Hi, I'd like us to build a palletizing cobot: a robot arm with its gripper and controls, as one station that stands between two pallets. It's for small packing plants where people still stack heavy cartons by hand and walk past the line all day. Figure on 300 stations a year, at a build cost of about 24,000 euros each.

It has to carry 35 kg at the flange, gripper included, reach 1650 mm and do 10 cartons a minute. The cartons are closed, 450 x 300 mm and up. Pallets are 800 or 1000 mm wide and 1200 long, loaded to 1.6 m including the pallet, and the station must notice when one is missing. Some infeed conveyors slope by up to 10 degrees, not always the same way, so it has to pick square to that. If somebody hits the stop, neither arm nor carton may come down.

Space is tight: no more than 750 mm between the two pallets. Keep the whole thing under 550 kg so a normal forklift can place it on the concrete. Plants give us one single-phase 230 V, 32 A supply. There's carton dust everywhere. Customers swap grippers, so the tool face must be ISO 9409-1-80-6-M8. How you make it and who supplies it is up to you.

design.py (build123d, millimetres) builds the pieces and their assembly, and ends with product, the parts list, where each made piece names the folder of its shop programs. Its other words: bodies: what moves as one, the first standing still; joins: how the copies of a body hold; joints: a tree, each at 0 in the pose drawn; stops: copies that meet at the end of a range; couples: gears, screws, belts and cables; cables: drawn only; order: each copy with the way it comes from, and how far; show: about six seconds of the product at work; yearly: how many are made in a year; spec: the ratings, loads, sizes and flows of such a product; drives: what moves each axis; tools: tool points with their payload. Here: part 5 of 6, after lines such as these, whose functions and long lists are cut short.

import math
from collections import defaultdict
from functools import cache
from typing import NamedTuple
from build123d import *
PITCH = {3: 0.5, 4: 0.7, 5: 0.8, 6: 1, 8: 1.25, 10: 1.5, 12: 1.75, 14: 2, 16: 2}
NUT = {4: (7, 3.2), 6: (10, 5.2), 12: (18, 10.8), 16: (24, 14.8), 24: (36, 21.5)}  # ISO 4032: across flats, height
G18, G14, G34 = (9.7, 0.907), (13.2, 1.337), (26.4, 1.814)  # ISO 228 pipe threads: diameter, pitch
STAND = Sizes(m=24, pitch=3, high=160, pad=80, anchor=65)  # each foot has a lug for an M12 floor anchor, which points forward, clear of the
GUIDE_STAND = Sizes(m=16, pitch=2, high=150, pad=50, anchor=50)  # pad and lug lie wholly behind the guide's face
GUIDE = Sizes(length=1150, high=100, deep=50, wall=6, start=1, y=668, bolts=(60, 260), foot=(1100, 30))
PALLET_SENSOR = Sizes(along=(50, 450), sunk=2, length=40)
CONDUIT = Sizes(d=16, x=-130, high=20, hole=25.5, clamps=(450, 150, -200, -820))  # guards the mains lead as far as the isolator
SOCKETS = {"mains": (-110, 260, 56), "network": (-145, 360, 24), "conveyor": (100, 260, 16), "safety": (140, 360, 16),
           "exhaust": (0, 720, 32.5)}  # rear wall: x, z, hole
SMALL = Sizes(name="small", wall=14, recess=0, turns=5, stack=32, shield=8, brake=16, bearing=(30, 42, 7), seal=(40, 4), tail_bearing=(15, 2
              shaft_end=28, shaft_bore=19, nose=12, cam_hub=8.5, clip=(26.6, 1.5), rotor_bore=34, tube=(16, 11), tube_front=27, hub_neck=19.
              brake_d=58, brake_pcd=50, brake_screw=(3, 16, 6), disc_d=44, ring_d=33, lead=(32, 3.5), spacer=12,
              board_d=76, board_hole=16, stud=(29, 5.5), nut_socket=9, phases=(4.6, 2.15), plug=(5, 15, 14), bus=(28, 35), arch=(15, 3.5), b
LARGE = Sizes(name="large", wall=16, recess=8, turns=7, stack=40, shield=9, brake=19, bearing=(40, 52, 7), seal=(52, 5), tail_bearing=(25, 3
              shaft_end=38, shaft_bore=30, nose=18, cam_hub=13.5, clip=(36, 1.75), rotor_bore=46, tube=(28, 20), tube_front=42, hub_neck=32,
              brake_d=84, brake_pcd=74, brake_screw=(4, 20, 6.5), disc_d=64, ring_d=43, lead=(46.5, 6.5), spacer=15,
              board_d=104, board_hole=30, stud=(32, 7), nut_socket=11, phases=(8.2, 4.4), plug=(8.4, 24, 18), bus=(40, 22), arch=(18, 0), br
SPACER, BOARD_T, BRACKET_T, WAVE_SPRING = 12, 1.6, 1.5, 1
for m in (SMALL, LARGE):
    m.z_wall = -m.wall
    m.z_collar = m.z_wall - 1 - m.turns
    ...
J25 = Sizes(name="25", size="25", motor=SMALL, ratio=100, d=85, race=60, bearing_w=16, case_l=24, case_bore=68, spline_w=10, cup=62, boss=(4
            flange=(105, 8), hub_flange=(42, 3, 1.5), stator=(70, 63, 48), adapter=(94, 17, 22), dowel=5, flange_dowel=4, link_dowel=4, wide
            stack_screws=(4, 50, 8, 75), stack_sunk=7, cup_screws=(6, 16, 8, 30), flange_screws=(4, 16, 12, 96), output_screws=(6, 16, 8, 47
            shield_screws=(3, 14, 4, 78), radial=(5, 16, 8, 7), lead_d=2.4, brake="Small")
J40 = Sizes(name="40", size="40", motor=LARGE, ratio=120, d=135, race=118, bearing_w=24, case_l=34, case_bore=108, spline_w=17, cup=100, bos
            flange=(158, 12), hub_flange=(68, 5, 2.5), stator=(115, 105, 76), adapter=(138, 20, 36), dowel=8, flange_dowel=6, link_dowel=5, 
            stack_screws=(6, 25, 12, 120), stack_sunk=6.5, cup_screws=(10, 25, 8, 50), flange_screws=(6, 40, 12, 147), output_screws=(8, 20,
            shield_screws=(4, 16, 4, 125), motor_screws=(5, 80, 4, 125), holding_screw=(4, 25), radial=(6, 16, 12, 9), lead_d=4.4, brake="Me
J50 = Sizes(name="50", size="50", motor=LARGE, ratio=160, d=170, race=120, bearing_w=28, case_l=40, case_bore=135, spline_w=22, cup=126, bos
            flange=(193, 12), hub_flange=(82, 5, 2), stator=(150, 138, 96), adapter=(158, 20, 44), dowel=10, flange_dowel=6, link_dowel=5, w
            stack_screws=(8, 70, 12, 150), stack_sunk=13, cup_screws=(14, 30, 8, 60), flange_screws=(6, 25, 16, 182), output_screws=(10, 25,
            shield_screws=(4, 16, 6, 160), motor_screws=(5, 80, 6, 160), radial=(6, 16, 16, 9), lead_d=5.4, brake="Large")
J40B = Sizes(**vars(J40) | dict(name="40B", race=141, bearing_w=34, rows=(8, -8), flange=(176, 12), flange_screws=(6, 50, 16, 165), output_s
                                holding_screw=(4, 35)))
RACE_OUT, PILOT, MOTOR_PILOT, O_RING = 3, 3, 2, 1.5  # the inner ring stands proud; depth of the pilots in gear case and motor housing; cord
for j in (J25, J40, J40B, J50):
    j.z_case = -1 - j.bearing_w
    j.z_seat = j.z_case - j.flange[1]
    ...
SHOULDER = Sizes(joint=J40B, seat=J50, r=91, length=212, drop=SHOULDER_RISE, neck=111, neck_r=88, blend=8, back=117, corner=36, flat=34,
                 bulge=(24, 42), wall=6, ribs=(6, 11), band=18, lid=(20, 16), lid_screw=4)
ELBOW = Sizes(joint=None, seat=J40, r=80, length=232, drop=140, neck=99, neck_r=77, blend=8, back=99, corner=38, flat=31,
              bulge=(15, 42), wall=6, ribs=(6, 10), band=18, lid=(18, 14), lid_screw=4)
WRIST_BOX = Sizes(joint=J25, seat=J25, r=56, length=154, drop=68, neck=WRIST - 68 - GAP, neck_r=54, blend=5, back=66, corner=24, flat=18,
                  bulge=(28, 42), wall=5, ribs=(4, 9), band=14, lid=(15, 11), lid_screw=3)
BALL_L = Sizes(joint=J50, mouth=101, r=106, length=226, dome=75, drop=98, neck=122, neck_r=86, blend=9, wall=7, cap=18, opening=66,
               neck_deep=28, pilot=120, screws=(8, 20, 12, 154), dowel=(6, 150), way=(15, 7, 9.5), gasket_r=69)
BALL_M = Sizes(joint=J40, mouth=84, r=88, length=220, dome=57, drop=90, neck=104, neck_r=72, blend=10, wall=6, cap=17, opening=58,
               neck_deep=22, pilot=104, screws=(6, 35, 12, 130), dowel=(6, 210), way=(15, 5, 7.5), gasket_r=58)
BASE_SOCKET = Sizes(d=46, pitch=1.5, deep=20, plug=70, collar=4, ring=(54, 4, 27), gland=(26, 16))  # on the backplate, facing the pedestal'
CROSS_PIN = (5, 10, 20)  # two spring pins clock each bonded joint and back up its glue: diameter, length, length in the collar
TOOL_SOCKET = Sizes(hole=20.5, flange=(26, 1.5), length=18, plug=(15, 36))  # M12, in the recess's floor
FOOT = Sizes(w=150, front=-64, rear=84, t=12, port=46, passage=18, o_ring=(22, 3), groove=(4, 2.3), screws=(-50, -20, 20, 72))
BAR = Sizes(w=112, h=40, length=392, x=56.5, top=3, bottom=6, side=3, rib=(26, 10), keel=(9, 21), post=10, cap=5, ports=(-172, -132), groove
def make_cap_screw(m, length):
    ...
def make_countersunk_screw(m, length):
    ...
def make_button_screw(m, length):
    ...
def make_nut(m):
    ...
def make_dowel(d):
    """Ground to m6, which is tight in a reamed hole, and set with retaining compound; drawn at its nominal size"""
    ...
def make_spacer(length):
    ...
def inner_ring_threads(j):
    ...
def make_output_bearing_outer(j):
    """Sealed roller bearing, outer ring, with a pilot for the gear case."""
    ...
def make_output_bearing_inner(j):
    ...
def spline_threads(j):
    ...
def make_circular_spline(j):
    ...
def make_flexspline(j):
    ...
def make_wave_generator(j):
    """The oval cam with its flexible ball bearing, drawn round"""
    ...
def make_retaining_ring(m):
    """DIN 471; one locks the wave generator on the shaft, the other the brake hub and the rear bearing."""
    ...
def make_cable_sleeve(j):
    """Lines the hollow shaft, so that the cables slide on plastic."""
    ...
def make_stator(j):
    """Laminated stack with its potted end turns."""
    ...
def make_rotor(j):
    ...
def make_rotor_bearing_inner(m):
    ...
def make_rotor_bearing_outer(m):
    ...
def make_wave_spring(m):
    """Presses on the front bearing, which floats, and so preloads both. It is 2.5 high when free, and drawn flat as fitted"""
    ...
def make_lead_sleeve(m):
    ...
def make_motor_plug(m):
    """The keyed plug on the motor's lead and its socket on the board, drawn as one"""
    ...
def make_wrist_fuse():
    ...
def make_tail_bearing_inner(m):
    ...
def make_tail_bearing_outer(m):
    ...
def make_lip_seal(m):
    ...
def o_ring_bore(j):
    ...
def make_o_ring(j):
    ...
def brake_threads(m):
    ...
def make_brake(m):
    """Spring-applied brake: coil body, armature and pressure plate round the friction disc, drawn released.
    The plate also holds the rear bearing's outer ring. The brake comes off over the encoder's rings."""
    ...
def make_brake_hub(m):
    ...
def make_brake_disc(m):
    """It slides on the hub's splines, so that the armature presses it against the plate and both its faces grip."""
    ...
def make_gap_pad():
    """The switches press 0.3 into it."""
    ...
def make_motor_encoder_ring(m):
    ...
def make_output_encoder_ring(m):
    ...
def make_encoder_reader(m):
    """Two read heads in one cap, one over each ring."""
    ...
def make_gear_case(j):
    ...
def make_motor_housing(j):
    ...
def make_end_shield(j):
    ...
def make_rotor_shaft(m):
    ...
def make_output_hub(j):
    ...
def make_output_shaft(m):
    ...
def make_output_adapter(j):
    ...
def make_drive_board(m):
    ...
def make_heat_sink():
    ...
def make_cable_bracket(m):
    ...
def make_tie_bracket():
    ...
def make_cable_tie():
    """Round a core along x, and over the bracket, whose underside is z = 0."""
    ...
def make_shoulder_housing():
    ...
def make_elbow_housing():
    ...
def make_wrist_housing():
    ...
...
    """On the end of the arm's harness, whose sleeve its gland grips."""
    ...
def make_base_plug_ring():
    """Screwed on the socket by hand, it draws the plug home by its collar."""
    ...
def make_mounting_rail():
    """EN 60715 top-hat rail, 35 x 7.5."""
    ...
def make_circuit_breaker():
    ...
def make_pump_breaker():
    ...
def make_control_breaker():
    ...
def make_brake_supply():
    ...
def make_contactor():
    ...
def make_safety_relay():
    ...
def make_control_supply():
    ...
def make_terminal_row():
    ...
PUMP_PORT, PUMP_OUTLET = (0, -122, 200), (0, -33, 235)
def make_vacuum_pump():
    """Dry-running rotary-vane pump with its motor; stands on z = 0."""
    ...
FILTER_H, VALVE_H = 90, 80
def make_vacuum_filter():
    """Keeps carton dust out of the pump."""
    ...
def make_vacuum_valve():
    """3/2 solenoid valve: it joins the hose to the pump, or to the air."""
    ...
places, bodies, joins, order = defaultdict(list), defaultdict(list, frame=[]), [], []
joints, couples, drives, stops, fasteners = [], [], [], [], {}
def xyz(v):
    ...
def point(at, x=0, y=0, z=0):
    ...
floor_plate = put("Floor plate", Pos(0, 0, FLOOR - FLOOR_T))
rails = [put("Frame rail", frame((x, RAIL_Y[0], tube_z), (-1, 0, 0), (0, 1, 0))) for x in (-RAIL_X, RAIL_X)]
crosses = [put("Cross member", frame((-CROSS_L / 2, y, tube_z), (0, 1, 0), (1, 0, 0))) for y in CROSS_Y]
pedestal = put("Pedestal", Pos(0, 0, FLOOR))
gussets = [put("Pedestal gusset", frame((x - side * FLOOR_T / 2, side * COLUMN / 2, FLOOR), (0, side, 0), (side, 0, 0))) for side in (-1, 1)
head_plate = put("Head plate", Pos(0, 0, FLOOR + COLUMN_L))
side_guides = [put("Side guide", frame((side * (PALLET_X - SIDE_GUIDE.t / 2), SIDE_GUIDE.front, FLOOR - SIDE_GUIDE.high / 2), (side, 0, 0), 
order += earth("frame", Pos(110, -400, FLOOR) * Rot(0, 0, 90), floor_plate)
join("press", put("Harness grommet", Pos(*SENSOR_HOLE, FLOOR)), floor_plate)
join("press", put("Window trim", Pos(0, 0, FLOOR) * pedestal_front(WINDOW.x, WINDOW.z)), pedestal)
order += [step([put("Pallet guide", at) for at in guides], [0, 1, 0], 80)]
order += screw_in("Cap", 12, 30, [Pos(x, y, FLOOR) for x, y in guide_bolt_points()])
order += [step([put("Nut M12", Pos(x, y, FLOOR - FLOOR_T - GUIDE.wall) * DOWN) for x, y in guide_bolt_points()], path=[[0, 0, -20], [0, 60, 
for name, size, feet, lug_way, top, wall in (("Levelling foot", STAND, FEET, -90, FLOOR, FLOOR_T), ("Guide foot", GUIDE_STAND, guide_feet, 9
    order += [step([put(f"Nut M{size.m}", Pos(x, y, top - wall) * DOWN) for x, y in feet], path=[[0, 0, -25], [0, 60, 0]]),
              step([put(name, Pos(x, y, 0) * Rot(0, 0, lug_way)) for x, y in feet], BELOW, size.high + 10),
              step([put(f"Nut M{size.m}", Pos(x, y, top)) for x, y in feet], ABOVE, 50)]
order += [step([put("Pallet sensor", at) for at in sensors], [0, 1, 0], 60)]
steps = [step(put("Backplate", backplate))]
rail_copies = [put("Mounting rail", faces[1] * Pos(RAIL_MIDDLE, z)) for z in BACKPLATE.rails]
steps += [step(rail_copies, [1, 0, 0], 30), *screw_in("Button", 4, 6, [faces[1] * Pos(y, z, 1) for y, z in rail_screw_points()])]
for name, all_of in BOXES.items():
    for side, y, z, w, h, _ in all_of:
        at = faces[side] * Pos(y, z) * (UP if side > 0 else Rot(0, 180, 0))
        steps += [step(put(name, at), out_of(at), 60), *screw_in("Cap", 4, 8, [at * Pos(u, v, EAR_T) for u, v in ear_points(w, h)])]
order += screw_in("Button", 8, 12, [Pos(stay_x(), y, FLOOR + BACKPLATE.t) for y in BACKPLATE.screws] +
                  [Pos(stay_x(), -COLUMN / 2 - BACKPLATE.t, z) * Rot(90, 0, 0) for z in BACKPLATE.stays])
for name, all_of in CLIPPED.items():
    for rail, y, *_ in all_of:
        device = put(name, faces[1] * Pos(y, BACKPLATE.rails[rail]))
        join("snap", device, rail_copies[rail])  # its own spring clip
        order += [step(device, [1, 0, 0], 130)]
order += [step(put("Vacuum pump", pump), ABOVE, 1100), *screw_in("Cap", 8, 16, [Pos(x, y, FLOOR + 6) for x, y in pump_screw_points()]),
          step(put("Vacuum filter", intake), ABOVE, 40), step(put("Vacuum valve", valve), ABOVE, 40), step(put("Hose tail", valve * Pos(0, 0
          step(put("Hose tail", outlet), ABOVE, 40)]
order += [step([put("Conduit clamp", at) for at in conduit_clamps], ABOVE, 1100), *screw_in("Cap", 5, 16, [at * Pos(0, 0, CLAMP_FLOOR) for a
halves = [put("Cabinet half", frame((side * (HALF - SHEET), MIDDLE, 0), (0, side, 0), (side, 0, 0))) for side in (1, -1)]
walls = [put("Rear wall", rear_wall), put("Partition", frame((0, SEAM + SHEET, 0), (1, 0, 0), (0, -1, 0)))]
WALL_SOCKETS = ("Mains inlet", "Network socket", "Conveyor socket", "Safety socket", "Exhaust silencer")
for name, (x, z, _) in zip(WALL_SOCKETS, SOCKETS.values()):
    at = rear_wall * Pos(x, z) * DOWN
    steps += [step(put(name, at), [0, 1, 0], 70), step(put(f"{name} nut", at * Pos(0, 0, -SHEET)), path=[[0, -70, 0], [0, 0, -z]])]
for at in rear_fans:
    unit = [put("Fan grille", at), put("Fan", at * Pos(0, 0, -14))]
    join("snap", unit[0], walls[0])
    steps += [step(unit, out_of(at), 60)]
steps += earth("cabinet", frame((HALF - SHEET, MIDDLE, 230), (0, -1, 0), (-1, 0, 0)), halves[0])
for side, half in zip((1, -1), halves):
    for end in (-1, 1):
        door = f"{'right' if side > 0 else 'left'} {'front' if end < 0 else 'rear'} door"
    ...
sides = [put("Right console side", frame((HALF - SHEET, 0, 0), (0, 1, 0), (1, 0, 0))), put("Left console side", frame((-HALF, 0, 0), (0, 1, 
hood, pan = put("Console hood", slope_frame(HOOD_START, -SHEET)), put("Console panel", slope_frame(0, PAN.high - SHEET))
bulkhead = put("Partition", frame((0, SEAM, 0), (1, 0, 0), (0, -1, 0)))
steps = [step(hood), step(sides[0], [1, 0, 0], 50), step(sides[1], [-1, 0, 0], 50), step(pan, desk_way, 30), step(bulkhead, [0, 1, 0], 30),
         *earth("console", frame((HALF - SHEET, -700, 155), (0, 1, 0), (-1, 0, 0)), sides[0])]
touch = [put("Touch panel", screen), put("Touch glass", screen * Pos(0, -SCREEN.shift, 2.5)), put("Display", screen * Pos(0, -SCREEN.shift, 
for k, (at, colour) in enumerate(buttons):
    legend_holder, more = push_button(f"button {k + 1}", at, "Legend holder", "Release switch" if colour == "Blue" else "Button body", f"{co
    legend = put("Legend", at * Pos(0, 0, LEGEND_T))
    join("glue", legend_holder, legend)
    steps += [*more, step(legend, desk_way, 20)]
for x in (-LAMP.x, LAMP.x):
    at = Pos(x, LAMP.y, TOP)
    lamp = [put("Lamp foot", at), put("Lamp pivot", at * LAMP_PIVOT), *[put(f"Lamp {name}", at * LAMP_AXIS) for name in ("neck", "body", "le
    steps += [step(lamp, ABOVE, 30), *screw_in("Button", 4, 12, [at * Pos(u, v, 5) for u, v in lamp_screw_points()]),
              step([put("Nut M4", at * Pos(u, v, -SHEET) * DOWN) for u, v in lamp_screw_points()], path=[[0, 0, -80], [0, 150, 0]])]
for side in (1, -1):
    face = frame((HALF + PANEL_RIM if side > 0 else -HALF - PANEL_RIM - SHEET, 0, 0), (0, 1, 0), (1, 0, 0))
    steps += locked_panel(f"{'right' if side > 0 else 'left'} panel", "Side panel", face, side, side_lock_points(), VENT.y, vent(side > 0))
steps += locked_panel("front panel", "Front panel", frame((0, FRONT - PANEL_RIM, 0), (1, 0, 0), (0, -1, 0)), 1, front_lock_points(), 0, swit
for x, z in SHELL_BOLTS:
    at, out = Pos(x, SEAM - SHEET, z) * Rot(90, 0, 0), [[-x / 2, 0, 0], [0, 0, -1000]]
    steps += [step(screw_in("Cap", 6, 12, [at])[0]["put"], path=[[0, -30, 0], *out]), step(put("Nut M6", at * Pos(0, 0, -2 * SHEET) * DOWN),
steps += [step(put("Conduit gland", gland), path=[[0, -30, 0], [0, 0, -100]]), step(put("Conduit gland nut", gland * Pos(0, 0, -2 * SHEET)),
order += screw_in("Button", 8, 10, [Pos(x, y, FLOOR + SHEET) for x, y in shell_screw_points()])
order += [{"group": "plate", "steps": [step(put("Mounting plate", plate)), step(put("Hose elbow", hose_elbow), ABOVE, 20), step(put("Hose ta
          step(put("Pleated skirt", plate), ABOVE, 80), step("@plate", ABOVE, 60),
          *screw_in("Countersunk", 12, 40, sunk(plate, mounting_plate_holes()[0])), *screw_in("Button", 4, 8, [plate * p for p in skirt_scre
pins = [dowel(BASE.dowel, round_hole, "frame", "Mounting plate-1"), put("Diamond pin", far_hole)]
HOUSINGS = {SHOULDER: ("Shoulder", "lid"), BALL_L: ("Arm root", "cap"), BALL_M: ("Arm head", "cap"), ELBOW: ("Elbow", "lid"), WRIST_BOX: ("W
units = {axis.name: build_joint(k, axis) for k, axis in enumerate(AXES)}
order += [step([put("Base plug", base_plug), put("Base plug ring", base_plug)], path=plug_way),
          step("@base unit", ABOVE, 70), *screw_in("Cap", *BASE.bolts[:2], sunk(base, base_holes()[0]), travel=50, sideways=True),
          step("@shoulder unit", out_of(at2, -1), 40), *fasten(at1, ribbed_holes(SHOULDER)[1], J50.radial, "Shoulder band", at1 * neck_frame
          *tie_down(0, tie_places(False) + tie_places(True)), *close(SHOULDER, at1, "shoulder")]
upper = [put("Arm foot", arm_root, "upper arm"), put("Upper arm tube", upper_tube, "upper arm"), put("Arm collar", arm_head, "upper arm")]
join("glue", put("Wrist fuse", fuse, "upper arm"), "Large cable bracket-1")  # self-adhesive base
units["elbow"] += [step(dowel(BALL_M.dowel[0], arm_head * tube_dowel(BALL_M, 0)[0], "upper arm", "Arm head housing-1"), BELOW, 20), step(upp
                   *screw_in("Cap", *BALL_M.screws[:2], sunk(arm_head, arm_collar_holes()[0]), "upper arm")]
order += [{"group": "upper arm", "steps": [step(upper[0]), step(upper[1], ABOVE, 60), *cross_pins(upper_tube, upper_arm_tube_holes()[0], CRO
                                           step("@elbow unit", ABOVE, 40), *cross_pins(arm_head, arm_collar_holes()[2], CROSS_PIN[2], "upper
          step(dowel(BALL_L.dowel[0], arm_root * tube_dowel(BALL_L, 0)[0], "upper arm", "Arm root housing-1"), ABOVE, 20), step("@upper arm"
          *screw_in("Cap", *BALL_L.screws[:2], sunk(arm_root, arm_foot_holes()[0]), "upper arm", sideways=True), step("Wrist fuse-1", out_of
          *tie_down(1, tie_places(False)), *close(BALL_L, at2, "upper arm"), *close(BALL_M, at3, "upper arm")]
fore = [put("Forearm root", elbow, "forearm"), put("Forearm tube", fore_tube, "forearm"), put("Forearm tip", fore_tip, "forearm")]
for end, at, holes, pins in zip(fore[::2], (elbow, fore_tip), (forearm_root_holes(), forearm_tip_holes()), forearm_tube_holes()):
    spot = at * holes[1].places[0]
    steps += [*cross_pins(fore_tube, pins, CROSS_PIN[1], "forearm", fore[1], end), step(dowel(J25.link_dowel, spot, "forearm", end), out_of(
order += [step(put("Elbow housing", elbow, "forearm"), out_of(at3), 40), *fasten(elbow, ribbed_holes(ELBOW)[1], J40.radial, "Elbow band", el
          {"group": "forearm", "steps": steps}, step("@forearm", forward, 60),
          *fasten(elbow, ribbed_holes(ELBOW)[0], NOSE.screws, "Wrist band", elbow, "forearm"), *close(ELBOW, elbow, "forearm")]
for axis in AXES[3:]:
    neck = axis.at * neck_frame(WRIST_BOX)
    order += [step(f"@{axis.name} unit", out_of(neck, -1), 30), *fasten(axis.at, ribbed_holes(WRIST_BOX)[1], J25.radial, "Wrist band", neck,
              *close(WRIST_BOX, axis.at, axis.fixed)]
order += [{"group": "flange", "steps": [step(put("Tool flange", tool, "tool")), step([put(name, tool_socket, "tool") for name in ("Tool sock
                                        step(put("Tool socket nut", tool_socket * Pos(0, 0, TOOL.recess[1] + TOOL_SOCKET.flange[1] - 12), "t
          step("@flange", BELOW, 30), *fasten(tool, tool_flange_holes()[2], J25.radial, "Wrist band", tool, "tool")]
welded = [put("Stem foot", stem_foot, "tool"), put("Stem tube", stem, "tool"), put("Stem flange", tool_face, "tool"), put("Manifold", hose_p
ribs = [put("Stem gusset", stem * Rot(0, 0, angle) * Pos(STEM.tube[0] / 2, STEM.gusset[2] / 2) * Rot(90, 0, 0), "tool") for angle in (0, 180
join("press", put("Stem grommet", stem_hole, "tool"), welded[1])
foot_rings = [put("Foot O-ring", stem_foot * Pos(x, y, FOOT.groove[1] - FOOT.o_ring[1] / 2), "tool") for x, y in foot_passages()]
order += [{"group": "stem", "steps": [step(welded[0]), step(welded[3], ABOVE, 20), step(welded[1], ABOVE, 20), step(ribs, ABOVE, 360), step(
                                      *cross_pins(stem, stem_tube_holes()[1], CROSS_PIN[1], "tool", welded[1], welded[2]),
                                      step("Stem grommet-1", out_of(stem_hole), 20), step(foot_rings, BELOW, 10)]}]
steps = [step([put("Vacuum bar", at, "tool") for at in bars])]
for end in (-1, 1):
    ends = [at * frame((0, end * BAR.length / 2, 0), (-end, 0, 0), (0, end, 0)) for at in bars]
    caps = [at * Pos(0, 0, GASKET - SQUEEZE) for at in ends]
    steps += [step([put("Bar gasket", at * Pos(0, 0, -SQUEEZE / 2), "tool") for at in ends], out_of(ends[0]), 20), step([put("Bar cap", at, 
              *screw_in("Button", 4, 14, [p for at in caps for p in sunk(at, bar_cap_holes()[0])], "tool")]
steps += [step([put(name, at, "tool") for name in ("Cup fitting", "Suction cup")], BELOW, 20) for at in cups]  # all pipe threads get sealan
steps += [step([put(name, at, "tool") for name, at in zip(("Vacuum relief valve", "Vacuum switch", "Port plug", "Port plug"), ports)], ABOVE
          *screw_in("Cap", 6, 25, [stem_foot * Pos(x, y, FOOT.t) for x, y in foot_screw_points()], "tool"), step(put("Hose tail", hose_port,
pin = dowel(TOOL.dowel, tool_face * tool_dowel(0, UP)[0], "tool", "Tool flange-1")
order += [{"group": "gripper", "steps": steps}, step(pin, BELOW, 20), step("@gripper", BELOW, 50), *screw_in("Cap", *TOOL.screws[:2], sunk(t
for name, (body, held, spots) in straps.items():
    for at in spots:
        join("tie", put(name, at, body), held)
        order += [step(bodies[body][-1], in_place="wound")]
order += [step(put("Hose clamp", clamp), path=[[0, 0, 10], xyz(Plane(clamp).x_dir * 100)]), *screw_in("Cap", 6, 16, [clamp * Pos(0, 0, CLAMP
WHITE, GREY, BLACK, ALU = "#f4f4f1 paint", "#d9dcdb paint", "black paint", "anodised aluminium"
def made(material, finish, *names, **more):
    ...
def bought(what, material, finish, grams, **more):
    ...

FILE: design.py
def thread(d, pitch, z0, z1, male=True, x=0, y=0):
    return {"male": male, "d": d, "pitch": pitch, "from": [x, y, z0], "to": [x, y, z1]}


def threads(patterns):
    return [{"male": False, "d": h.tap, "pitch": h.pitch, "from": xyz(p.position), "to": xyz(point(p, 0, 0, -h.tap_depth))} for h in patterns for p in h.places]


pieces = {
    **made("aluminium A356", WHITE, "Base", "Shoulder housing", "Arm root housing", "Arm head housing", "Elbow housing", "Wrist housing"),  # in temper T6
    **made("aluminium 6061-T6", WHITE, "Arm foot", "Upper arm tube", "Arm collar", "Forearm root", "Forearm tube", "Forearm tip", "Tool flange"),
    **made("ABS V0", "#f4f4f1 plastic", "Shoulder lid", "Elbow lid", "Wrist lid", "Arm root cap", "Arm head cap"),
    **made("silicone", "#f4f4f1 rubber", *BANDS),
    **made("aluminium 6061-T6", ALU, "Stem flange", "Stem tube", "Stem gusset", "Stem foot", "Manifold", "Bar cap"), **made("aluminium 6063-T6", ALU, "Vacuum bar"),
    **made("aluminium 6061-T6", ALU, "Gear case 40B", "Heat sink"), "Gap pad": bought("thermal gap pad 30 x 15 x 1.5, 6 W/mK", "silicone", "grey rubber", 2),
    **made("rubber NBR", "black rubber", "Bar gasket", *[f"{name} gasket" for name, _ in HOUSINGS.values()]), "Foot O-ring": {"bought": f"ORING {FOOT.o_ring[0]}x{FOOT.o_ring[1]}"},
    **made("mild steel S235", BLACK, "Floor plate", "Frame rail", "Cross member", "Pedestal", "Pedestal gusset", "Head plate", "Pallet guide", "Mounting plate"),
    **made("steel DC01", GREY, "Cabinet half", "Rear wall", "Partition", "Right console side", "Left console side", "Console hood", "Console panel",
           "Door skin", "Side panel skin", "Front panel skin"),
    **made("mild steel S235", GREY, "Door rim", "Door lip", "Side panel rim", "Front panel rim"), **made("galvanised steel DX51D", "zinc steel", "Backplate"),
    **fasteners, **{f"Dowel {d}x{2 * d}": {"bought": f"ISO2338 {d}x{2 * d}"} for d in (4, 5, 6, 8, 10)}, **{f"Nut M{m}": {"bought": f"ISO4032 M{m}"} for m in NUT},
    **{name: bought(f"hex spacer M3 x {long}, male-female", "brass", "brass", 2, threads=[thread(3, 0.5, 0, -6), thread(3, 0.5, long, long - 7, False)])
       for name, long in (("Spacer", SPACER), ("Long spacer", LARGE.spacer))},
    **{f"Spring pin {CROSS_PIN[0]}x{long}": bought(f"slotted spring pin ISO 8752 {CROSS_PIN[0]} x {long}", "stainless steel 304", "stainless steel", long / 10) for long in CROSS_PIN[1:]},
    "Diamond pin": bought("diamond locating pin DIN 6321 C, head 10 g6, shank 6 n6", "steel", "steel", 6),
}
# Catalogue masses in grams: the output bearing's outer and inner ring.
for j, grams in ((J25, (310, 250)), (J40, (1350, 1750)), (J40B, (1900, 3800)), (J50, (2050, 1750))):
    kind = "double-row angular-contact roller bearing, 2000 N m of tilt," if j is J40B else "crossed roller bearing"
    bearing = f"sealed {kind} {j.boss[1]} x {j.flange[0] if j.wide else j.d} x {j.bearing_w}, pitch circle {j.race}, with mounting holes"
    pieces[f"Output bearing outer {j.name}"] = bought(bearing, "steel", "steel", grams[0])
    pieces[f"Output bearing inner {j.name}"] = bought(bearing, "steel", "steel", grams[1], threads=threads(inner_ring_threads(j)))
# Gear (circular spline, flexspline, wave generator), motor (stator, rotor), brake (body, disc).
# The brakes hold 300, 780 and 1600 N m at the joints: one and a half times the weight's moment at elbow and shoulder, and under the gears' momentary limits.
for j, grams, watts, torque in ((J25, (190, 90, 140, 420, 175, 210, 10), 550, 3), (J40, (780, 230, 690, 1300, 600, 550, 25), 1700, 6.5), (J50, (1550, 390, 1260, 2380, 820, 560, 25), 2700, 10)):
    gear, motor = f"strain wave reducer set, cup type, size {j.size}, {j.ratio}:1", f"frameless servo motor {j.stator[0]} x {j.motor.stack}, 48 V {watts} W"
    brake = f"spring-applied disc brake {j.motor.brake_d}, 48 V, {torque} N m"
    parts = [(f"Circular spline {j.size}", gear, "blackened steel"), (f"Flexspline {j.size}", gear, "steel"), (f"Wave generator {j.size}", gear, "steel"),
             (f"Stator {j.size}", motor, "copper"), (f"Rotor {j.size}", motor, "nickel"), (f"{j.brake} brake", brake, "zinc steel"), (f"{j.brake} brake disc", brake, "blackened steel")]
    pieces |= {name: bought(what, "steel", finish, g) for (name, what, finish), g in zip(parts, grams)}
    pieces[f"{j.brake} brake"]["threads"] = threads(brake_threads(j.motor))
    if j.motor is LARGE:
        pieces[f"Circular spline {j.size}"]["threads"] = threads(spline_threads(j))
    pieces[f"Cable sleeve {j.size}"] = bought(f"flanged cable bushing {j.motor.tube[1]} x 1, for a size {j.size} joint", "PA6", "white plastic", j.motor.tube[1] // 2)
    pieces[f"O-ring {j.size}"] = {"bought": f"ORING {o_ring_bore(j):g}x{O_RING}"}
    pieces |= made("aluminium 6061-T6", ALU, *[f"{name} {j.size}" for name in ("Gear case", "Motor housing", "End shield", "Output adapter")])
    pieces |= made("steel C45", "blackened steel", f"Output hub {j.size}")
for m, grams, amps, codes in ((SMALL, (10, 14, 1.5, 2, 4, 26, 8, 7, 14), 30, (6806, 6702)), (LARGE, (14, 19, 3, 4, 7, 43, 11, 12, 26), 80, (6808, 6705))):
    bearing, tail = (f"ball bearing {code}-2RS, {d[0]} x {d[1]} x {d[2]}" for code, d in zip(codes, (m.bearing, m.tail_bearing)))
    encoder = f"dual magnetic absolute encoder {m.ring_d}, 19 bit"
    parts = [("rotor bearing inner", bearing, "steel", "steel"), ("rotor bearing outer", bearing, "steel", "steel"), ("tail bearing inner", tail, "steel", "steel"),
             ("tail bearing outer", tail, "steel", "steel"), ("lip seal", f"lip seal {m.bearing[0]} x {m.seal[0]} x {m.seal[1]}", "rubber NBR", "black rubber"),
             ("brake hub", f"splined hub, bore {m.shaft_end} with flat, for brake {m.brake_d}", "steel", "blackened steel"), ("motor encoder ring", encoder, "steel", "blackened steel"),
             ("output encoder ring", encoder, "steel", "blackened steel"), ("encoder reader", encoder, "PC", "dark grey plastic")]
    size = m.name.title()
    pieces |= {f"{size} {name}": bought(what, material, finish, g) for (name, what, material, finish), g in zip(parts, grams)}
    pieces[f"{size} retaining ring"] = bought(f"retaining ring (circlip) DIN 471, {m.shaft_end} x {m.clip[1]}", "spring steel", "blackened steel", 4, flexible=True)
    pieces[f"{size} wave spring"] = bought(f"wave spring washer for bearing {codes[0]}, 2.5 high, 100 N", "spring steel", "steel", 2)
    pieces[f"{size} lead sleeve"] = bought(f"insulating sleeve {m.lead[1]}", "silicone", "white rubber", 0.2)
    pieces[f"{size} motor plug"] = bought(f"keyed plug and socket, 3 poles, 48 V {amps} A", "brass", "yellow plastic", amps // 5)
    pieces |= made("alloy steel 42CrMo4", "steel", f"{size} rotor shaft") | made("stainless steel 304", "stainless steel", f"{size} output shaft")
    pieces |= made("FR4", "green", f"{size} drive board") | made("aluminium 5052-H32", "aluminium", f"{size} cable bracket")

pieces |= made("aluminium 5052-H32", "aluminium", "Tie bracket") | made("mild steel S235", BLACK, "Side guide")

M22 = (22, 1.5)
RELEASE = "hold-to-run push button switch 22 mm with return spring, two make contacts, 24 V"
LOCK, PANEL_LATCH, HINGE = "quarter-turn lock with square escutcheon", "screw-action compression lock, round head", "concealed cabinet hinge, 100 degrees"
BUTTON, STOP, ISOLATOR = "push button switch 22 mm with return spring, 24 V", "emergency stop switch 22 mm, latching, two break contacts, 24 V", "rotary isolator, 2 poles, 230 V 32 A"
ARM_CONNECTOR, TOOL_CONNECTOR = "keyed hybrid plug with coupling ring and surface socket, 2 poles 48 V 120 A and 6 signal poles", "keyed plug and panel socket M12, 4 poles"
FAN = "snap-in filter fan 136, 100 m3/h, 24 V 9 W"
TOUCH, LAMP_NAME, CUP = "capacitive touch panel 10 inch, 24 V 12 W", "folding LED signal lamp 24 V 3 W", "bellows suction cup 48, G1/4 fitting with a 1.7 mm flow restrictor"
pieces |= {
    "Wrist fuse": bought("blade fuse 30 A 58 V in a holder with self-adhesive base", "PA6", "black plastic", 12),
    "Base socket": bought(ARM_CONNECTOR, "zinc", "nickel", 450,
                          threads=[{**thread(BASE_SOCKET.d, BASE_SOCKET.pitch, 0, 0), "from": xyz(point(PLUG_SEAT, 0, 0, BASE_SOCKET.deep)), "to": xyz(PLUG_SEAT.position)}]),
    "Base plug": bought(ARM_CONNECTOR, "zinc", "nickel", 200),
    "Base plug ring": bought(ARM_CONNECTOR, "zinc", "nickel", 60, threads=[thread(BASE_SOCKET.d, BASE_SOCKET.pitch, BASE_SOCKET.ring[1], BASE_SOCKET.deep + BASE_SOCKET.collar, False)]),
    "Tool socket": bought(TOOL_CONNECTOR, "brass", "nickel", 20, threads=[thread(TOOL_SOCKET.hole - 0.5, 1.5, 0, -TOOL_SOCKET.length)]),
    "Tool plug": bought(TOOL_CONNECTOR, "PA6", "black plastic", 12),
    "Tool socket nut": bought("lock nut M20 x 1.5", "brass", "nickel", 8, threads=[thread(TOOL_SOCKET.hole - 0.5, 1.5, 0, -5, False)]),
    "Levelling foot": bought("bolt-down levelling foot M24 x 140, pad 80", "steel", "zinc steel", 1000, threads=[thread(STAND.m, STAND.pitch, 18, STAND.high)]),
    "Guide foot": bought("bolt-down levelling foot M16 x 130, pad 50", "steel", "zinc steel", 450, threads=[thread(GUIDE_STAND.m, GUIDE_STAND.pitch, 18, GUIDE_STAND.high)]),
    "Pallet sensor": bought("photoelectric sensor M18 with background suppression, set to 60 mm, 24 V", "brass", "nickel", 40, threads=[thread(18, 1, -PALLET_SENSOR.sunk, -GUIDE.wall)]),
    "Window trim": bought("oval push-in grommet 160 x 64, for an 8 mm wall", "rubber EPDM", "black rubber", 25),
    "Cable tie": bought("heat-stabilised cable tie 4.8 x 100", "PA66", "black plastic", 1, flexible=True),
    "Conduit clamp": bought("conduit holder 16", "PA6", "black plastic", 10),
    "Conduit gland": bought("conduit gland M25 x 1.5 for conduit 16", "PA6", "black plastic", 15, threads=[thread(CONDUIT.hole - 0.5, 1.5, 0, -12)]),
    "Conduit gland nut": bought("lock nut M25 x 1.5", "PA6", "black plastic", 3, threads=[thread(CONDUIT.hole - 0.5, 1.5, 0, -5, False)]),
    "Pleated skirt": bought("rectangular bellows cover 260 x 450 with steel collar", "rubber CR", "black rubber", 450),
    "Mounting rail": bought("top-hat rail EN 60715 35 x 7.5, 370 long", "steel", "zinc steel", 130),
    "Drive supply": bought("power supply 230 V to 48 V 104 A, 5000 W, with fans", "aluminium", "aluminium", 7000),
    "DC contactor": bought("DC contactor 48 V 150 A, coil 24 V, mirror contact", "PA6", "black plastic", 450),
    "Bus breaker": bought("DC circuit breaker C50, 60 V 50 A, for panel mounting", "PA6", "black plastic", 200),
    "Controller": bought("robot controller 24 V 40 W with safety board for speed, force and zones, EtherCAT, Modbus TCP, CAN FD and 16 I/O", "aluminium", "dark grey paint", 2600),
    "Brake chopper": bought("brake chopper 48 V, 500 W, 5000 W for 2 s, with resistor, bus capacitors and soft start", "aluminium", "aluminium", 1600),
    "Mains filter": bought("mains filter 230 V 32 A", "steel", "zinc steel", 700),
    "Circuit breaker": bought("circuit breaker C25, 2 poles, 230 V 25 A", "PA6", "white plastic", 240),
    "Pump breaker": bought("motor circuit breaker 230 V 6.3 A", "PA6", "dark grey plastic", 280),
    "Control breaker": bought("circuit breaker C4, 2 poles, 230 V 4 A", "PA6", "white plastic", 240),
    "Contactor": bought("contactor 230 V 18 A, coil 24 V, mirror contact", "PA6", "dark grey plastic", 380),
    "Safety relay": bought("configurable safety relay 24 V, PL d, six two-channel inputs, four separately timed contacts 48 V 4 A", "PA6", "yellow plastic", 350),
    "Brake supply": bought("power supply 230 V to 48 V 2.5 A, 120 W", "aluminium", "aluminium", 600),
    "Control supply": bought("power supply 230 V to 24 V 5 A, 120 W", "aluminium", "aluminium", 600),
    "Terminal row": bought("terminal blocks with fuses and I/O module, 24 V", "PA6", "grey plastic", 400),
    "Vacuum pump": bought("oil-free rotary-vane vacuum pump 25 m3/h with check valve and thermal cut-out, 230 V 900 W", "cast iron", "#3c5a78 paint", 22000,
                          threads=[thread(*G34, z, z - 18, False, x, y) for x, y, z in (PUMP_PORT, PUMP_OUTLET)]),
    "Vacuum filter": bought("vacuum inlet filter and water trap G3/4", "PA6", "black plastic", 260, threads=[thread(*G34, 0, -14), thread(*G34, FILTER_H, FILTER_H - 16, False)]),
    "Vacuum valve": bought("3/2 solenoid vacuum valve G3/4, 24 V 8 W, open to the pump when off", "aluminium", "aluminium", 620,
                           threads=[thread(*G34, 0, -14), thread(*G34, VALVE_H, VALVE_H - 12, False)]),
    "Hose tail": bought("hose tail G3/4 x 25", "aluminium", "aluminium", 35, threads=[thread(*G34, 0, -10)]),
    "Hose elbow": bought("hose elbow G3/4 x 25", "PA6", "black plastic", 45, threads=[thread(*G34, 0, -10)]),
    "Stem grommet": bought("push-in cable grommet 10 x 6", "rubber EPDM", "black rubber", 1), "Harness grommet": bought("push-in cable grommet 25 x 19", "rubber EPDM", "black rubber", 4),
    "Earth stud": bought("earthing weld stud M6 x 10, flange 16", "steel", "copper", 4, threads=[thread(6, PITCH[6], LUG.seat, 10)]), "Earth lug": bought("ring terminal M6, 4 mm2", "copper", "tin", 2),
    "Earth bar": bought("earth terminal bar, 12 ways", "brass", "brass", 360),
    "Hose clamp": bought("conduit holder 36", "PA6", "black plastic", 35),
    **{name: bought(f"hook-and-loop strap with buckle, {long} long", "fabric", "black fabric", 25, flexible=True)
       for name, long in (("Upper arm strap", 550), ("Collar strap", 600), ("Forearm strap", 500), ("Stem strap", 300))},
    "Suction cup": bought(CUP, "silicone", "#1670c8 rubber", 20), "Cup fitting": bought(CUP, "aluminium", "aluminium", 10, threads=[thread(*G14, 0, -BAR.bottom)]),
    "Vacuum relief valve": bought("vacuum relief valve G1/4 with filter, -60 kPa", "PA6", "black plastic", 45, threads=[thread(*G14, 0, -9)]),
    "Vacuum switch": bought("vacuum switch G1/4, dry contact, set to -40 kPa", "stainless steel", "stainless steel", 45, threads=[thread(*G14, 0, -9)]),
    "Port plug": bought("blanking plug G1/4", "brass", "nickel", 12, threads=[thread(*G14, 0, -9)]),
    "Hinge post": bought(HINGE, "steel", "zinc steel", 60, threads=threads(hinge_threads())), "Hinge leaf": bought(HINGE, "steel", "steel", 35),
    "Door seal": bought("self-adhesive foam seal 10 x 4.5", "foam", "black foam", 15), "Door pull": bought("snap-in recessed pull 88 x 34", "ABS", "black plastic", 15),
    "Door lock": bought(LOCK, "zinc", "black paint", 50, threads=[thread(*M22, 0, -DOOR_LOCK_BACK)]), "Door lock core": bought(LOCK, "zinc", "chrome", 25, threads=threads(tongue_screw())),
    "Door tongue": bought("lock tongue 34", "steel", "zinc steel", 16), "Panel tongue": bought("lock tongue 25 with M8 thread", "steel", "zinc steel", 25, threads=[thread(8, PITCH[8], 0, -6, False)]),
    "Panel lock": bought(PANEL_LATCH, "zinc", "chrome", 55, threads=[thread(*M22, 0, 3 - PANEL_LOCK_BACK), thread(8, PITCH[8], 3 - PANEL_LOCK_BACK, -PANEL_LOCK_BACK - 8)]),
    "Panel nut": bought("ring nut M22 x 1.5", "brass", "nickel", 5, threads=[thread(*M22, 0, -4, False)]),
    "Vent grille": bought("snap-in louvred filter grille 136", "ABS", "#ecebe3 plastic", 130),
    "Fan grille": bought(FAN, "ABS", "#ecebe3 plastic", 130), "Fan": bought(FAN, "PBT", "black plastic", 170),
    "Touch panel": bought(TOUCH, "ABS", "white plastic", 1100), "Touch glass": bought(TOUCH, "glass", "#16181c plastic", 70), "Display": bought(TOUCH, "glass", "#8fa6cc plastic", 120),
    "Button body": bought(BUTTON, "zinc", "chrome", 50, threads=[thread(*M22, 0, -18)]), "Stop switch": bought(STOP, "zinc", "chrome", 60, threads=[thread(*M22, 0, -18)]),
    **{f"{name} button cap": bought(BUTTON, "PC", f"{colour} plastic", 2) for name, colour in (("Green", "#1f7a55"), ("Amber", "#f08a1c"))},
    "Release switch": bought(RELEASE, "zinc", "chrome", 60, threads=[thread(*M22, 0, -18)]), "Blue button cap": bought(RELEASE, "PC", "#2f5fc0 plastic", 2),
    "Legend holder": bought("legend holder 30 x 47", "ABS", "black plastic", 2), "Legend": bought("legend insert 24 x 13", "PVC", "#f2cf1d plastic", 0.3),
    "Stop plate": bought("emergency stop plate 60", "PVC", "#e8dc28 plastic", 5), "Stop mushroom": bought(STOP, "PC", "#d0322c plastic", 20),
    "Isolator": bought(ISOLATOR, "PA6", "#f5b914 plastic", 70, threads=[thread(*M22, 0, -20)]), "Isolator knob": bought(ISOLATOR, "PA6", "#c02a1e plastic", 20),
    "Isolator block": bought(ISOLATOR, "PA6", "grey plastic", 110),
    "Lamp foot": bought(LAMP_NAME, "PC-ABS", "black plastic", 60), "Lamp body": bought(LAMP_NAME, "PC-ABS", "black plastic", 60), "Lamp lens": bought(LAMP_NAME, "PC", "white plastic", 50),
    "Lamp pivot": bought(LAMP_NAME, "steel", "chrome", 6), "Lamp neck": bought(LAMP_NAME, "aluminium", "chrome", 3),
}
for name, what, (_, _, d), colour in zip(WALL_SOCKETS, ("panel inlet 230 V 32 A, 2 poles and earth", "panel socket RJ45", "panel socket M12, 24 V", "panel socket M12, 8 poles, 24 V",
                                                        "bulkhead exhaust silencer with hose tail 25"), SOCKETS.values(), ("blue", "black", "black", "yellow", "black")):
    pieces[name] = bought(what, "PA6", f"{colour} plastic", 2 * d, threads=[thread(d - 0.5, 1.5, 0, -24)])
    pieces[f"{name} nut"] = bought(f"lock nut for {what}", "PA6", "black plastic", 4, threads=[thread(d - 0.5, 1.5, 0, -5, False)])

if __name__ == "__main__":
    assembly = Compound(children=[
        *[at * make_floor_plate() for at in places["Floor plate"]],  # Floor plate
        *[at * make_frame_rail() for at in places["Frame rail"]],  # Frame rail
        *[at * make_cross_member() for at in places["Cross member"]],  # Cross member
        *[at * make_side_guide() for at in places["Side guide"]],  # Side guide
        *[at * make_pedestal() for at in places["Pedestal"]],  # Pedestal
        *[at * make_pedestal_gusset() for at in places["Pedestal gusset"]],  # Pedestal gusset
        *[at * make_head_plate() for at in places["Head plate"]],  # Head plate
        *[at * make_earth_stud() for at in places["Earth stud"]],  # Earth stud
        *[at * make_earth_lug() for at in places["Earth lug"]],  # Earth lug
        *[at * make_harness_grommet() for at in places["Harness grommet"]],  # Harness grommet
        *[at * make_window_trim() for at in places["Window trim"]],  # Window trim
        *[at * make_pallet_guide() for at in places["Pallet guide"]],  # Pallet guide
        *[at * make_levelling_foot() for at in places["Levelling foot"]],  # Levelling foot
        *[at * make_guide_foot() for at in places["Guide foot"]],  # Guide foot
        *[at * make_pallet_sensor() for at in places["Pallet sensor"]],  # Pallet sensor
        *[at * make_backplate() for at in places["Backplate"]],  # Backplate
        *[at * make_mounting_rail() for at in places["Mounting rail"]],  # Mounting rail
        *[at * make_drive_supply() for at in places["Drive supply"]],  # Drive supply
        *[at * make_dc_contactor() for at in places["DC contactor"]],  # DC contactor
        *[at * make_bus_breaker() for at in places["Bus breaker"]],  # Bus breaker
        *[at * make_controller() for at in places["Controller"]],  # Controller
        *[at * make_brake_chopper() for at in places["Brake chopper"]],  # Brake chopper
        *[at * make_mains_filter() for at in places["Mains filter"]],  # Mains filter
        *[at * make_earth_bar() for at in places["Earth bar"]],  # Earth bar
        *[at * make_circuit_breaker() for at in places["Circuit breaker"]],  # Circuit breaker
        *[at * make_pump_breaker() for at in places["Pump breaker"]],  # Pump breaker
        *[at * make_control_breaker() for at in places["Control breaker"]],  # Control breaker
        *[at * make_contactor() for at in places["Contactor"]],  # Contactor
        *[at * make_safety_relay() for at in places["Safety relay"]],  # Safety relay
        *[at * make_control_supply() for at in places["Control supply"]],  # Control supply
        *[at * make_brake_supply() for at in places["Brake supply"]],  # Brake supply
        *[at * make_terminal_row() for at in places["Terminal row"]],  # Terminal row
        *[at * make_vacuum_pump() for at in places["Vacuum pump"]],  # Vacuum pump
        *[at * make_vacuum_filter() for at in places["Vacuum filter"]],  # Vacuum filter
        *[at * make_vacuum_valve() for at in places["Vacuum valve"]],  # Vacuum valve
        *[at * make_hose_tail() for at in places["Hose tail"]],  # Hose tail
        *[at * make_conduit_clamp() for at in places["Conduit clamp"]],  # Conduit clamp
        *[at * make_conduit_gland() for at in places["Conduit gland"]],  # Conduit gland
        *[at * make_conduit_gland_nut() for at in places["Conduit gland nut"]],  # Conduit gland nut
        *[at * make_cabinet_half() for at in places["Cabinet half"]],  # Cabinet half
        *[at * make_rear_wall() for at in places["Rear wall"]],  # Rear wall
        *[at * make_partition() for at in places["Partition"]],  # Partition
        *[at * make_mains_inlet() for at in places["Mains inlet"]],  # Mains inlet
        *[at * make_mains_inlet_nut() for at in places["Mains inlet nut"]],  # Mains inlet nut
        *[at * make_network_socket() for at in places["Network socket"]],  # Network socket
        *[at * make_network_socket_nut() for at in places["Network socket nut"]],  # Network socket nut
        *[at * make_conveyor_socket() for at in places["Conveyor socket"]],  # Conveyor socket
        *[at * make_conveyor_socket_nut() for at in places["Conveyor socket nut"]],  # Conveyor socket nut
        *[at * make_safety_socket() for at in places["Safety socket"]],  # Safety socket
        *[at * make_safety_socket_nut() for at in places["Safety socket nut"]],  # Safety socket nut
        *[at * make_exhaust_silencer() for at in places["Exhaust silencer"]],  # Exhaust silencer
        *[at * make_exhaust_silencer_nut() for at in places["Exhaust silencer nut"]],  # Exhaust silencer nut
        *[at * make_vent_grille() for at in places["Fan grille"]],  # Fan grille
        *[at * make_fan() for at in places["Fan"]],  # Fan
        *[at * make_door_skin() for at in places["Door skin"]],  # Door skin
        *[at * make_door_rim() for at in places["Door rim"]],  # Door rim
        *[at * make_hinge_post() for at in places["Hinge post"]],  # Hinge post
        *[at * make_hinge_leaf() for at in places["Hinge leaf"]],  # Hinge leaf
        *[at * make_door_pull() for at in places["Door pull"]],  # Door pull
        *[at * make_door_seal() for at in places["Door seal"]],  # Door seal
        *[at * make_door_lip() for at in places["Door lip"]],  # Door lip
        *[at * make_door_lock() for at in places["Door lock"]],  # Door lock
        *[at * make_door_lock_core() for at in places["Door lock core"]],  # Door lock core
        *[at * make_door_tongue() for at in places["Door tongue"]],  # Door tongue
        *[at * make_panel_nut() for at in places["Panel nut"]],  # Panel nut
        *[at * make_right_console_side() for at in places["Right console side"]],  # Right console side
        *[at * make_left_console_side() for at in places["Left console side"]],  # Left console side
        *[at * make_console_hood() for at in places["Console hood"]],  # Console hood
        *[at * make_console_panel() for at in places["Console panel"]],  # Console panel
        *[at * make_touch_panel() for at in places["Touch panel"]],  # Touch panel
        *[at * make_touch_glass() for at in places["Touch glass"]],  # Touch glass
        *[at * make_display() for at in places["Display"]],  # Display
        *[at * make_legend_holder() for at in places["Legend holder"]],  # Legend holder
        *[at * make_button_body() for at in places["Button body"]],  # Button body
        *[at * make_button_cap() for at in places["Green button cap"]],  # Green button cap
        *[at * make_legend() for at in places["Legend"]],  # Legend
        *[at * make_button_cap() for at in places["Amber button cap"]],  # Amber button cap
        *[at * make_button_body() for at in places["Release switch"]],  # Release switch
        *[at * make_button_cap() for at in places["Blue button cap"]],  # Blue button cap
        *[at * make_lamp_foot() for at in places["Lamp foot"]],  # Lamp foot
        *[at * make_lamp_pivot() for at in places["Lamp pivot"]],  # Lamp pivot
        *[at * make_lamp_neck() for at in places["Lamp neck"]],  # Lamp neck
        *[at * make_lamp_body() for at in places["Lamp body"]],  # Lamp body
        *[at * make_lamp_lens() for at in places["Lamp lens"]],  # Lamp lens
        *[at * make_side_panel_skin() for at in places["Side panel skin"]],  # Side panel skin
        *[at * make_side_panel_rim() for at in places["Side panel rim"]],  # Side panel rim
        *[at * make_panel_lock() for at in places["Panel lock"]],  # Panel lock
        *[at * make_panel_tongue() for at in places["Panel tongue"]],  # Panel tongue
        *[at * make_vent_grille() for at in places["Vent grille"]],  # Vent grille
        *[at * make_front_panel_skin() for at in places["Front panel skin"]],  # Front panel skin
        *[at * make_front_panel_rim() for at in places["Front panel rim"]],  # Front panel rim
        *[at * make_isolator() for at in places["Isolator"]],  # Isolator
        *[at * make_isolator_knob() for at in places["Isolator knob"]],  # Isolator knob
        *[at * make_isolator_block() for at in places["Isolator block"]],  # Isolator block
        *[at * make_stop_plate() for at in places["Stop plate"]],  # Stop plate
        *[at * make_button_body() for at in places["Stop switch"]],  # Stop switch
        *[at * make_stop_mushroom() for at in places["Stop mushroom"]],  # Stop mushroom
        *[at * make_mounting_plate() for at in places["Mounting plate"]],  # Mounting plate
        *[at * make_hose_elbow() for at in places["Hose elbow"]],  # Hose elbow
        *[at * make_pleated_skirt() for at in places["Pleated skirt"]],  # Pleated skirt
        *[at * make_base() for at in places["Base"]],  # Base
        *[at * make_base_socket() for at in places["Base socket"]],  # Base socket
        *[at * make_base_plug() for at in places["Base plug"]],  # Base plug
        *[at * make_base_plug_ring() for at in places["Base plug ring"]],  # Base plug ring
        *[at * make_output_bearing_outer(J40B) for at in places["Output bearing outer 40B"]],  # Output bearing outer 40B
        *[at * make_output_bearing_inner(J40B) for at in places["Output bearing inner 40B"]],  # Output bearing inner 40B
        *[at * make_gear_case(J40B) for at in places["Gear case 40B"]],  # Gear case 40B
        *[at * make_motor_housing(J40) for at in places["Motor housing 40"]],  # Motor housing 40
        *[at * make_stator(J40) for at in places["Stator 40"]],  # Stator 40
        *[at * make_end_shield(J40) for at in places["End shield 40"]],  # End shield 40
        *[at * make_rotor_shaft(LARGE) for at in places["Large rotor shaft"]],  # Large rotor shaft
        *[at * make_rotor(J40) for at in places["Rotor 40"]],  # Rotor 40
        *[at * make_wave_generator(J40) for at in places["Wave generator 40"]],  # Wave generator 40
        *[at * make_retaining_ring(LARGE) for at in places["Large retaining ring"]],  # Large retaining ring
        *[at * make_wave_spring(LARGE) for at in places["Large wave spring"]],  # Large wave spring
        *[at * make_lip_seal(LARGE) for at in places["Large lip seal"]],  # Large lip seal
        *[at * make_lead_sleeve(LARGE) for at in places["Large lead sleeve"]],  # Large lead sleeve
        *[at * make_rotor_bearing_inner(LARGE) for at in places["Large rotor bearing inner"]],  # Large rotor bearing inner
        *[at * make_rotor_bearing_outer(LARGE) for at in places["Large rotor bearing outer"]],  # Large rotor bearing outer
        *[at * make_output_bearing_outer(J40) for at in places["Output bearing outer 40"]],  # Output bearing outer 40
        *[at * make_output_bearing_inner(J40) for at in places["Output bearing inner 40"]],  # Output bearing inner 40
        *[at * make_flexspline(J40) for at in places["Flexspline 40"]],  # Flexspline 40
        *[at * make_output_hub(J40) for at in places["Output hub 40"]],  # Output hub 40
        *[at * make_output_shaft(LARGE) for at in places["Large output shaft"]],  # Large output shaft
        *[at * make_tail_bearing_inner(LARGE) for at in places["Large tail bearing inner"]],  # Large tail bearing inner
        *[at * make_tail_bearing_outer(LARGE) for at in places["Large tail bearing outer"]],  # Large tail bearing outer
        *[at * make_brake(LARGE) for at in places["Large brake"]],  # Large brake
        *[at * make_brake_disc(LARGE) for at in places["Large brake disc"]],  # Large brake disc
        *[at * make_brake(LARGE) for at in places["Medium brake"]],  # Medium brake
        *[at * make_brake_disc(LARGE) for at in places["Medium brake disc"]],  # Medium brake disc
        *[at * make_brake_hub(LARGE) for at in places["Large brake hub"]],  # Large brake hub
        *[at * make_cable_sleeve(J40) for at in places["Cable sleeve 40"]],  # Cable sleeve 40
        *[at * make_motor_encoder_ring(LARGE) for at in places["Large motor encoder ring"]],  # Large motor encoder ring
        *[at * make_output_encoder_ring(LARGE) for at in places["Large output encoder ring"]],  # Large output encoder ring
        *[at * make_drive_board(LARGE) for at in places["Large drive board"]],  # Large drive board
        *[at * make_motor_plug(LARGE) for at in places["Large motor plug"]],  # Large motor plug
        *[at * make_circular_spline(J40) for at in places["Circular spline 40"]],  # Circular spline 40
        *[at * make_gear_case(J40) for at in places["Gear case 40"]],  # Gear case 40
        *[at * make_o_ring(J40) for at in places["O-ring 40"]],  # O-ring 40
        *[at * make_encoder_reader(LARGE) for at in places["Large encoder reader"]],  # Large encoder reader
        *[at * make_spacer(SPACER) for at in places["Spacer"]],  # Spacer
        *[at * make_spacer(LARGE.spacer) for at in places["Long spacer"]],  # Long spacer
        *[at * make_heat_sink() for at in places["Heat sink"]],  # Heat sink
        *[at * make_gap_pad() for at in places["Gap pad"]],  # Gap pad
        *[at * make_cable_bracket(LARGE) for at in places["Large cable bracket"]],  # Large cable bracket
        *[at * make_tie_bracket() for at in places["Tie bracket"]],  # Tie bracket
        *[at * make_cable_tie() for at in places["Cable tie"]],  # Cable tie
        *[at * make_shoulder_housing() for at in places["Shoulder housing"]],  # Shoulder housing
        *[at * make_output_adapter(J40) for at in places["Output adapter 40"]],  # Output adapter 40
        *[at * make_motor_housing(J50) for at in places["Motor housing 50"]],  # Motor housing 50
        *[at * make_stator(J50) for at in places["Stator 50"]],  # Stator 50
        *[at * make_end_shield(J50) for at in places["End shield 50"]],  # End shield 50
        *[at * make_rotor(J50) for at in places["Rotor 50"]],  # Rotor 50
        *[at * make_wave_generator(J50) for at in places["Wave generator 50"]],  # Wave generator 50
        *[at * make_output_bearing_outer(J50) for at in places["Output bearing outer 50"]],  # Output bearing outer 50
        *[at * make_output_bearing_inner(J50) for at in places["Output bearing inner 50"]],  # Output bearing inner 50
        *[at * make_flexspline(J50) for at in places["Flexspline 50"]],  # Flexspline 50
        *[at * make_output_hub(J50) for at in places["Output hub 50"]],  # Output hub 50
        *[at * make_cable_sleeve(J50) for at in places["Cable sleeve 50"]],  # Cable sleeve 50
        *[at * make_circular_spline(J50) for at in places["Circular spline 50"]],  # Circular spline 50
        *[at * make_gear_case(J50) for at in places["Gear case 50"]],  # Gear case 50
        *[at * make_o_ring(J50) for at in places["O-ring 50"]],  # O-ring 50
        *[at * make_arm_root_housing() for at in places["Arm root housing"]],  # Arm root housing
        *[at * make_output_adapter(J50) for at in places["Output adapter 50"]],  # Output adapter 50
        *[at * make_arm_head_housing() for at in places["Arm head housing"]],  # Arm head housing
        *[at * make_motor_housing(J25) for at in places["Motor housing 25"]],  # Motor housing 25
        *[at * make_stator(J25) for at in places["Stator 25"]],  # Stator 25
        *[at * make_end_shield(J25) for at in places["End shield 25"]],  # End shield 25
        *[at * make_rotor_shaft(SMALL) for at in places["Small rotor shaft"]],  # Small rotor shaft
        *[at * make_rotor(J25) for at in places["Rotor 25"]],  # Rotor 25
        *[at * make_wave_generator(J25) for at in places["Wave generator 25"]],  # Wave generator 25
        *[at * make_retaining_ring(SMALL) for at in places["Small retaining ring"]],  # Small retaining ring
        *[at * make_wave_spring(SMALL) for at in places["Small wave spring"]],  # Small wave spring
        *[at * make_lip_seal(SMALL) for at in places["Small lip seal"]],  # Small lip seal
        *[at * make_lead_sleeve(SMALL) for at in places["Small lead sleeve"]],  # Small lead sleeve
        *[at * make_rotor_bearing_inner(SMALL) for at in places["Small rotor bearing inner"]],  # Small rotor bearing inner
        *[at * make_rotor_bearing_outer(SMALL) for at in places["Small rotor bearing outer"]],  # Small rotor bearing outer
        *[at * make_output_bearing_outer(J25) for at in places["Output bearing outer 25"]],  # Output bearing outer 25
        *[at * make_output_bearing_inner(J25) for at in places["Output bearing inner 25"]],  # Output bearing inner 25
        *[at * make_flexspline(J25) for at in places["Flexspline 25"]],  # Flexspline 25
        *[at * make_output_hub(J25) for at in places["Output hub 25"]],  # Output hub 25
        *[at * make_output_shaft(SMALL) for at in places["Small output shaft"]],  # Small output shaft
        *[at * make_tail_bearing_inner(SMALL) for at in places["Small tail bearing inner"]],  # Small tail bearing inner
        *[at * make_tail_bearing_outer(SMALL) for at in places["Small tail bearing outer"]],  # Small tail bearing outer
        *[at * make_brake(SMALL) for at in places["Small brake"]],  # Small brake
        *[at * make_brake_disc(SMALL) for at in places["Small brake disc"]],  # Small brake disc
        *[at * make_brake_hub(SMALL) for at in places["Small brake hub"]],  # Small brake hub
        *[at * make_cable_sleeve(J25) for at in places["Cable sleeve 25"]],  # Cable sleeve 25
        *[at * make_motor_encoder_ring(SMALL) for at in places["Small motor encoder ring"]],  # Small motor encoder ring
        *[at * make_output_encoder_ring(SMALL) for at in places["Small output encoder ring"]],  # Small output encoder ring
        *[at * make_drive_board(SMALL) for at in places["Small drive board"]],  # Small drive board
        *[at * make_motor_plug(SMALL) for at in places["Small motor plug"]],  # Small motor plug
        *[at * make_circular_spline(J25) for at in places["Circular spline 25"]],  # Circular spline 25
        *[at * make_gear_case(J25) for at in places["Gear case 25"]],  # Gear case 25
        *[at * make_o_ring(J25) for at in places["O-ring 25"]],  # O-ring 25
        *[at * make_encoder_reader(SMALL) for at in places["Small encoder reader"]],  # Small encoder reader
        *[at * make_cable_bracket(SMALL) for at in places["Small cable bracket"]],  # Small cable bracket
        *[at * make_wrist_housing() for at in places["Wrist housing"]],  # Wrist housing
        *[at * make_output_adapter(J25) for at in places["Output adapter 25"]],  # Output adapter 25
        *[at * make_band("Shoulder band") for at in places["Shoulder band"]],  # Shoulder band
        *[at * make_shoulder_lid() for at in places["Shoulder lid"]],  # Shoulder lid
        *[at * make_arm_foot() for at in places["Arm foot"]],  # Arm foot
        *[at * make_upper_arm_tube() for at in places["Upper arm tube"]],  # Upper arm tube
        *[at * make_arm_collar() for at in places["Arm collar"]],  # Arm collar
        *[at * make_wrist_fuse() for at in places["Wrist fuse"]],  # Wrist fuse
        *[at * make_arm_root_cap() for at in places["Arm root cap"]],  # Arm root cap
        *[at * make_arm_head_cap() for at in places["Arm head cap"]],  # Arm head cap
        *[at * make_forearm_root() for at in places["Forearm root"]],  # Forearm root
        *[at * make_forearm_tube() for at in places["Forearm tube"]],  # Forearm tube
        *[at * make_forearm_tip() for at in places["Forearm tip"]],  # Forearm tip
        *[at * make_elbow_housing() for at in places["Elbow housing"]],  # Elbow housing
        *[at * make_band("Elbow band") for at in places["Elbow band"]],  # Elbow band
        *[at * make_band("Wrist band") for at in places["Wrist band"]],  # Wrist band
        *[at * make_elbow_lid() for at in places["Elbow lid"]],  # Elbow lid
        *[at * make_wrist_lid() for at in places["Wrist lid"]],  # Wrist lid
        *[at * make_cover_gasket(SHOULDER) for at in places["Shoulder gasket"]],  # Shoulder gasket
        *[at * make_cover_gasket(BALL_L) for at in places["Arm root gasket"]],  # Arm root gasket
        *[at * make_cover_gasket(BALL_M) for at in places["Arm head gasket"]],  # Arm head gasket

        *[at * make_cover_gasket(ELBOW) for at in places["Elbow gasket"]],  # Elbow gasket
        *[at * make_cover_gasket(WRIST_BOX) for at in places["Wrist gasket"]],  # Wrist gasket
        *[at * make_tool_flange() for at in places["Tool flange"]],  # Tool flange
        *[at * make_tool_socket() for at in places["Tool socket"]],  # Tool socket
        *[at * make_tool_socket_nut() for at in places["Tool socket nut"]],  # Tool socket nut
        *[at * make_tool_plug() for at in places["Tool plug"]],  # Tool plug
        *[at * make_stem_foot() for at in places["Stem foot"]],  # Stem foot
        *[at * make_stem_tube() for at in places["Stem tube"]],  # Stem tube
        *[at * make_stem_flange() for at in places["Stem flange"]],  # Stem flange
        *[at * make_manifold() for at in places["Manifold"]],  # Manifold
        *[at * make_stem_gusset() for at in places["Stem gusset"]],  # Stem gusset
        *[at * make_stem_grommet() for at in places["Stem grommet"]],  # Stem grommet
        *[at * make_foot_o_ring() for at in places["Foot O-ring"]],  # Foot O-ring
        *[at * make_vacuum_bar() for at in places["Vacuum bar"]],  # Vacuum bar
        *[at * make_bar_gasket() for at in places["Bar gasket"]],  # Bar gasket
        *[at * make_bar_cap() for at in places["Bar cap"]],  # Bar cap
        *[at * make_cup_fitting() for at in places["Cup fitting"]],  # Cup fitting
        *[at * make_suction_cup() for at in places["Suction cup"]],  # Suction cup
        *[at * make_vacuum_relief_valve() for at in places["Vacuum relief valve"]],  # Vacuum relief valve
        *[at * make_vacuum_switch() for at in places["Vacuum switch"]],  # Vacuum switch
        *[at * make_port_plug() for at in places["Port plug"]],  # Port plug
        *[at * make_upper_arm_strap() for at in places["Upper arm strap"]],  # Upper arm strap
        *[at * make_collar_strap() for at in places["Collar strap"]],  # Collar strap
        *[at * make_forearm_strap() for at in places["Forearm strap"]],  # Forearm strap
        *[at * make_stem_strap() for at in places["Stem strap"]],  # Stem strap
        *[at * make_hose_clamp() for at in places["Hose clamp"]],  # Hose clamp
        *[at * make_nut(6) for at in places["Nut M6"]],  # Nut M6
        *[at * make_cap_screw(12, 30) for at in places["Cap screw M12x30"]],  # Cap screw M12x30
        *[at * make_nut(12) for at in places["Nut M12"]],  # Nut M12
        *[at * make_nut(16) for at in places["Nut M16"]],  # Nut M16
        *[at * make_nut(24) for at in places["Nut M24"]],  # Nut M24
        *[at * make_button_screw(4, 6) for at in places["Button screw M4x6"]],  # Button screw M4x6
        *[at * make_cap_screw(4, 8) for at in places["Cap screw M4x8"]],  # Cap screw M4x8
        *[at * make_button_screw(8, 12) for at in places["Button screw M8x12"]],  # Button screw M8x12
        *[at * make_cap_screw(8, 16) for at in places["Cap screw M8x16"]],  # Cap screw M8x16
        *[at * make_cap_screw(6, 8) for at in places["Cap screw M6x8"]],  # Cap screw M6x8
        *[at * make_button_screw(4, 8) for at in places["Button screw M4x8"]],  # Button screw M4x8
        *[at * make_button_screw(4, 12) for at in places["Button screw M4x12"]],  # Button screw M4x12
        *[at * make_nut(4) for at in places["Nut M4"]],  # Nut M4
        *[at * make_cap_screw(6, 12) for at in places["Cap screw M6x12"]],  # Cap screw M6x12
        *[at * make_button_screw(8, 10) for at in places["Button screw M8x10"]],  # Button screw M8x10
        *[at * make_countersunk_screw(12, 40) for at in places["Countersunk screw M12x40"]],  # Countersunk screw M12x40
        *[at * make_dowel(10) for at in places["Dowel 10x20"]],  # Dowel 10x20
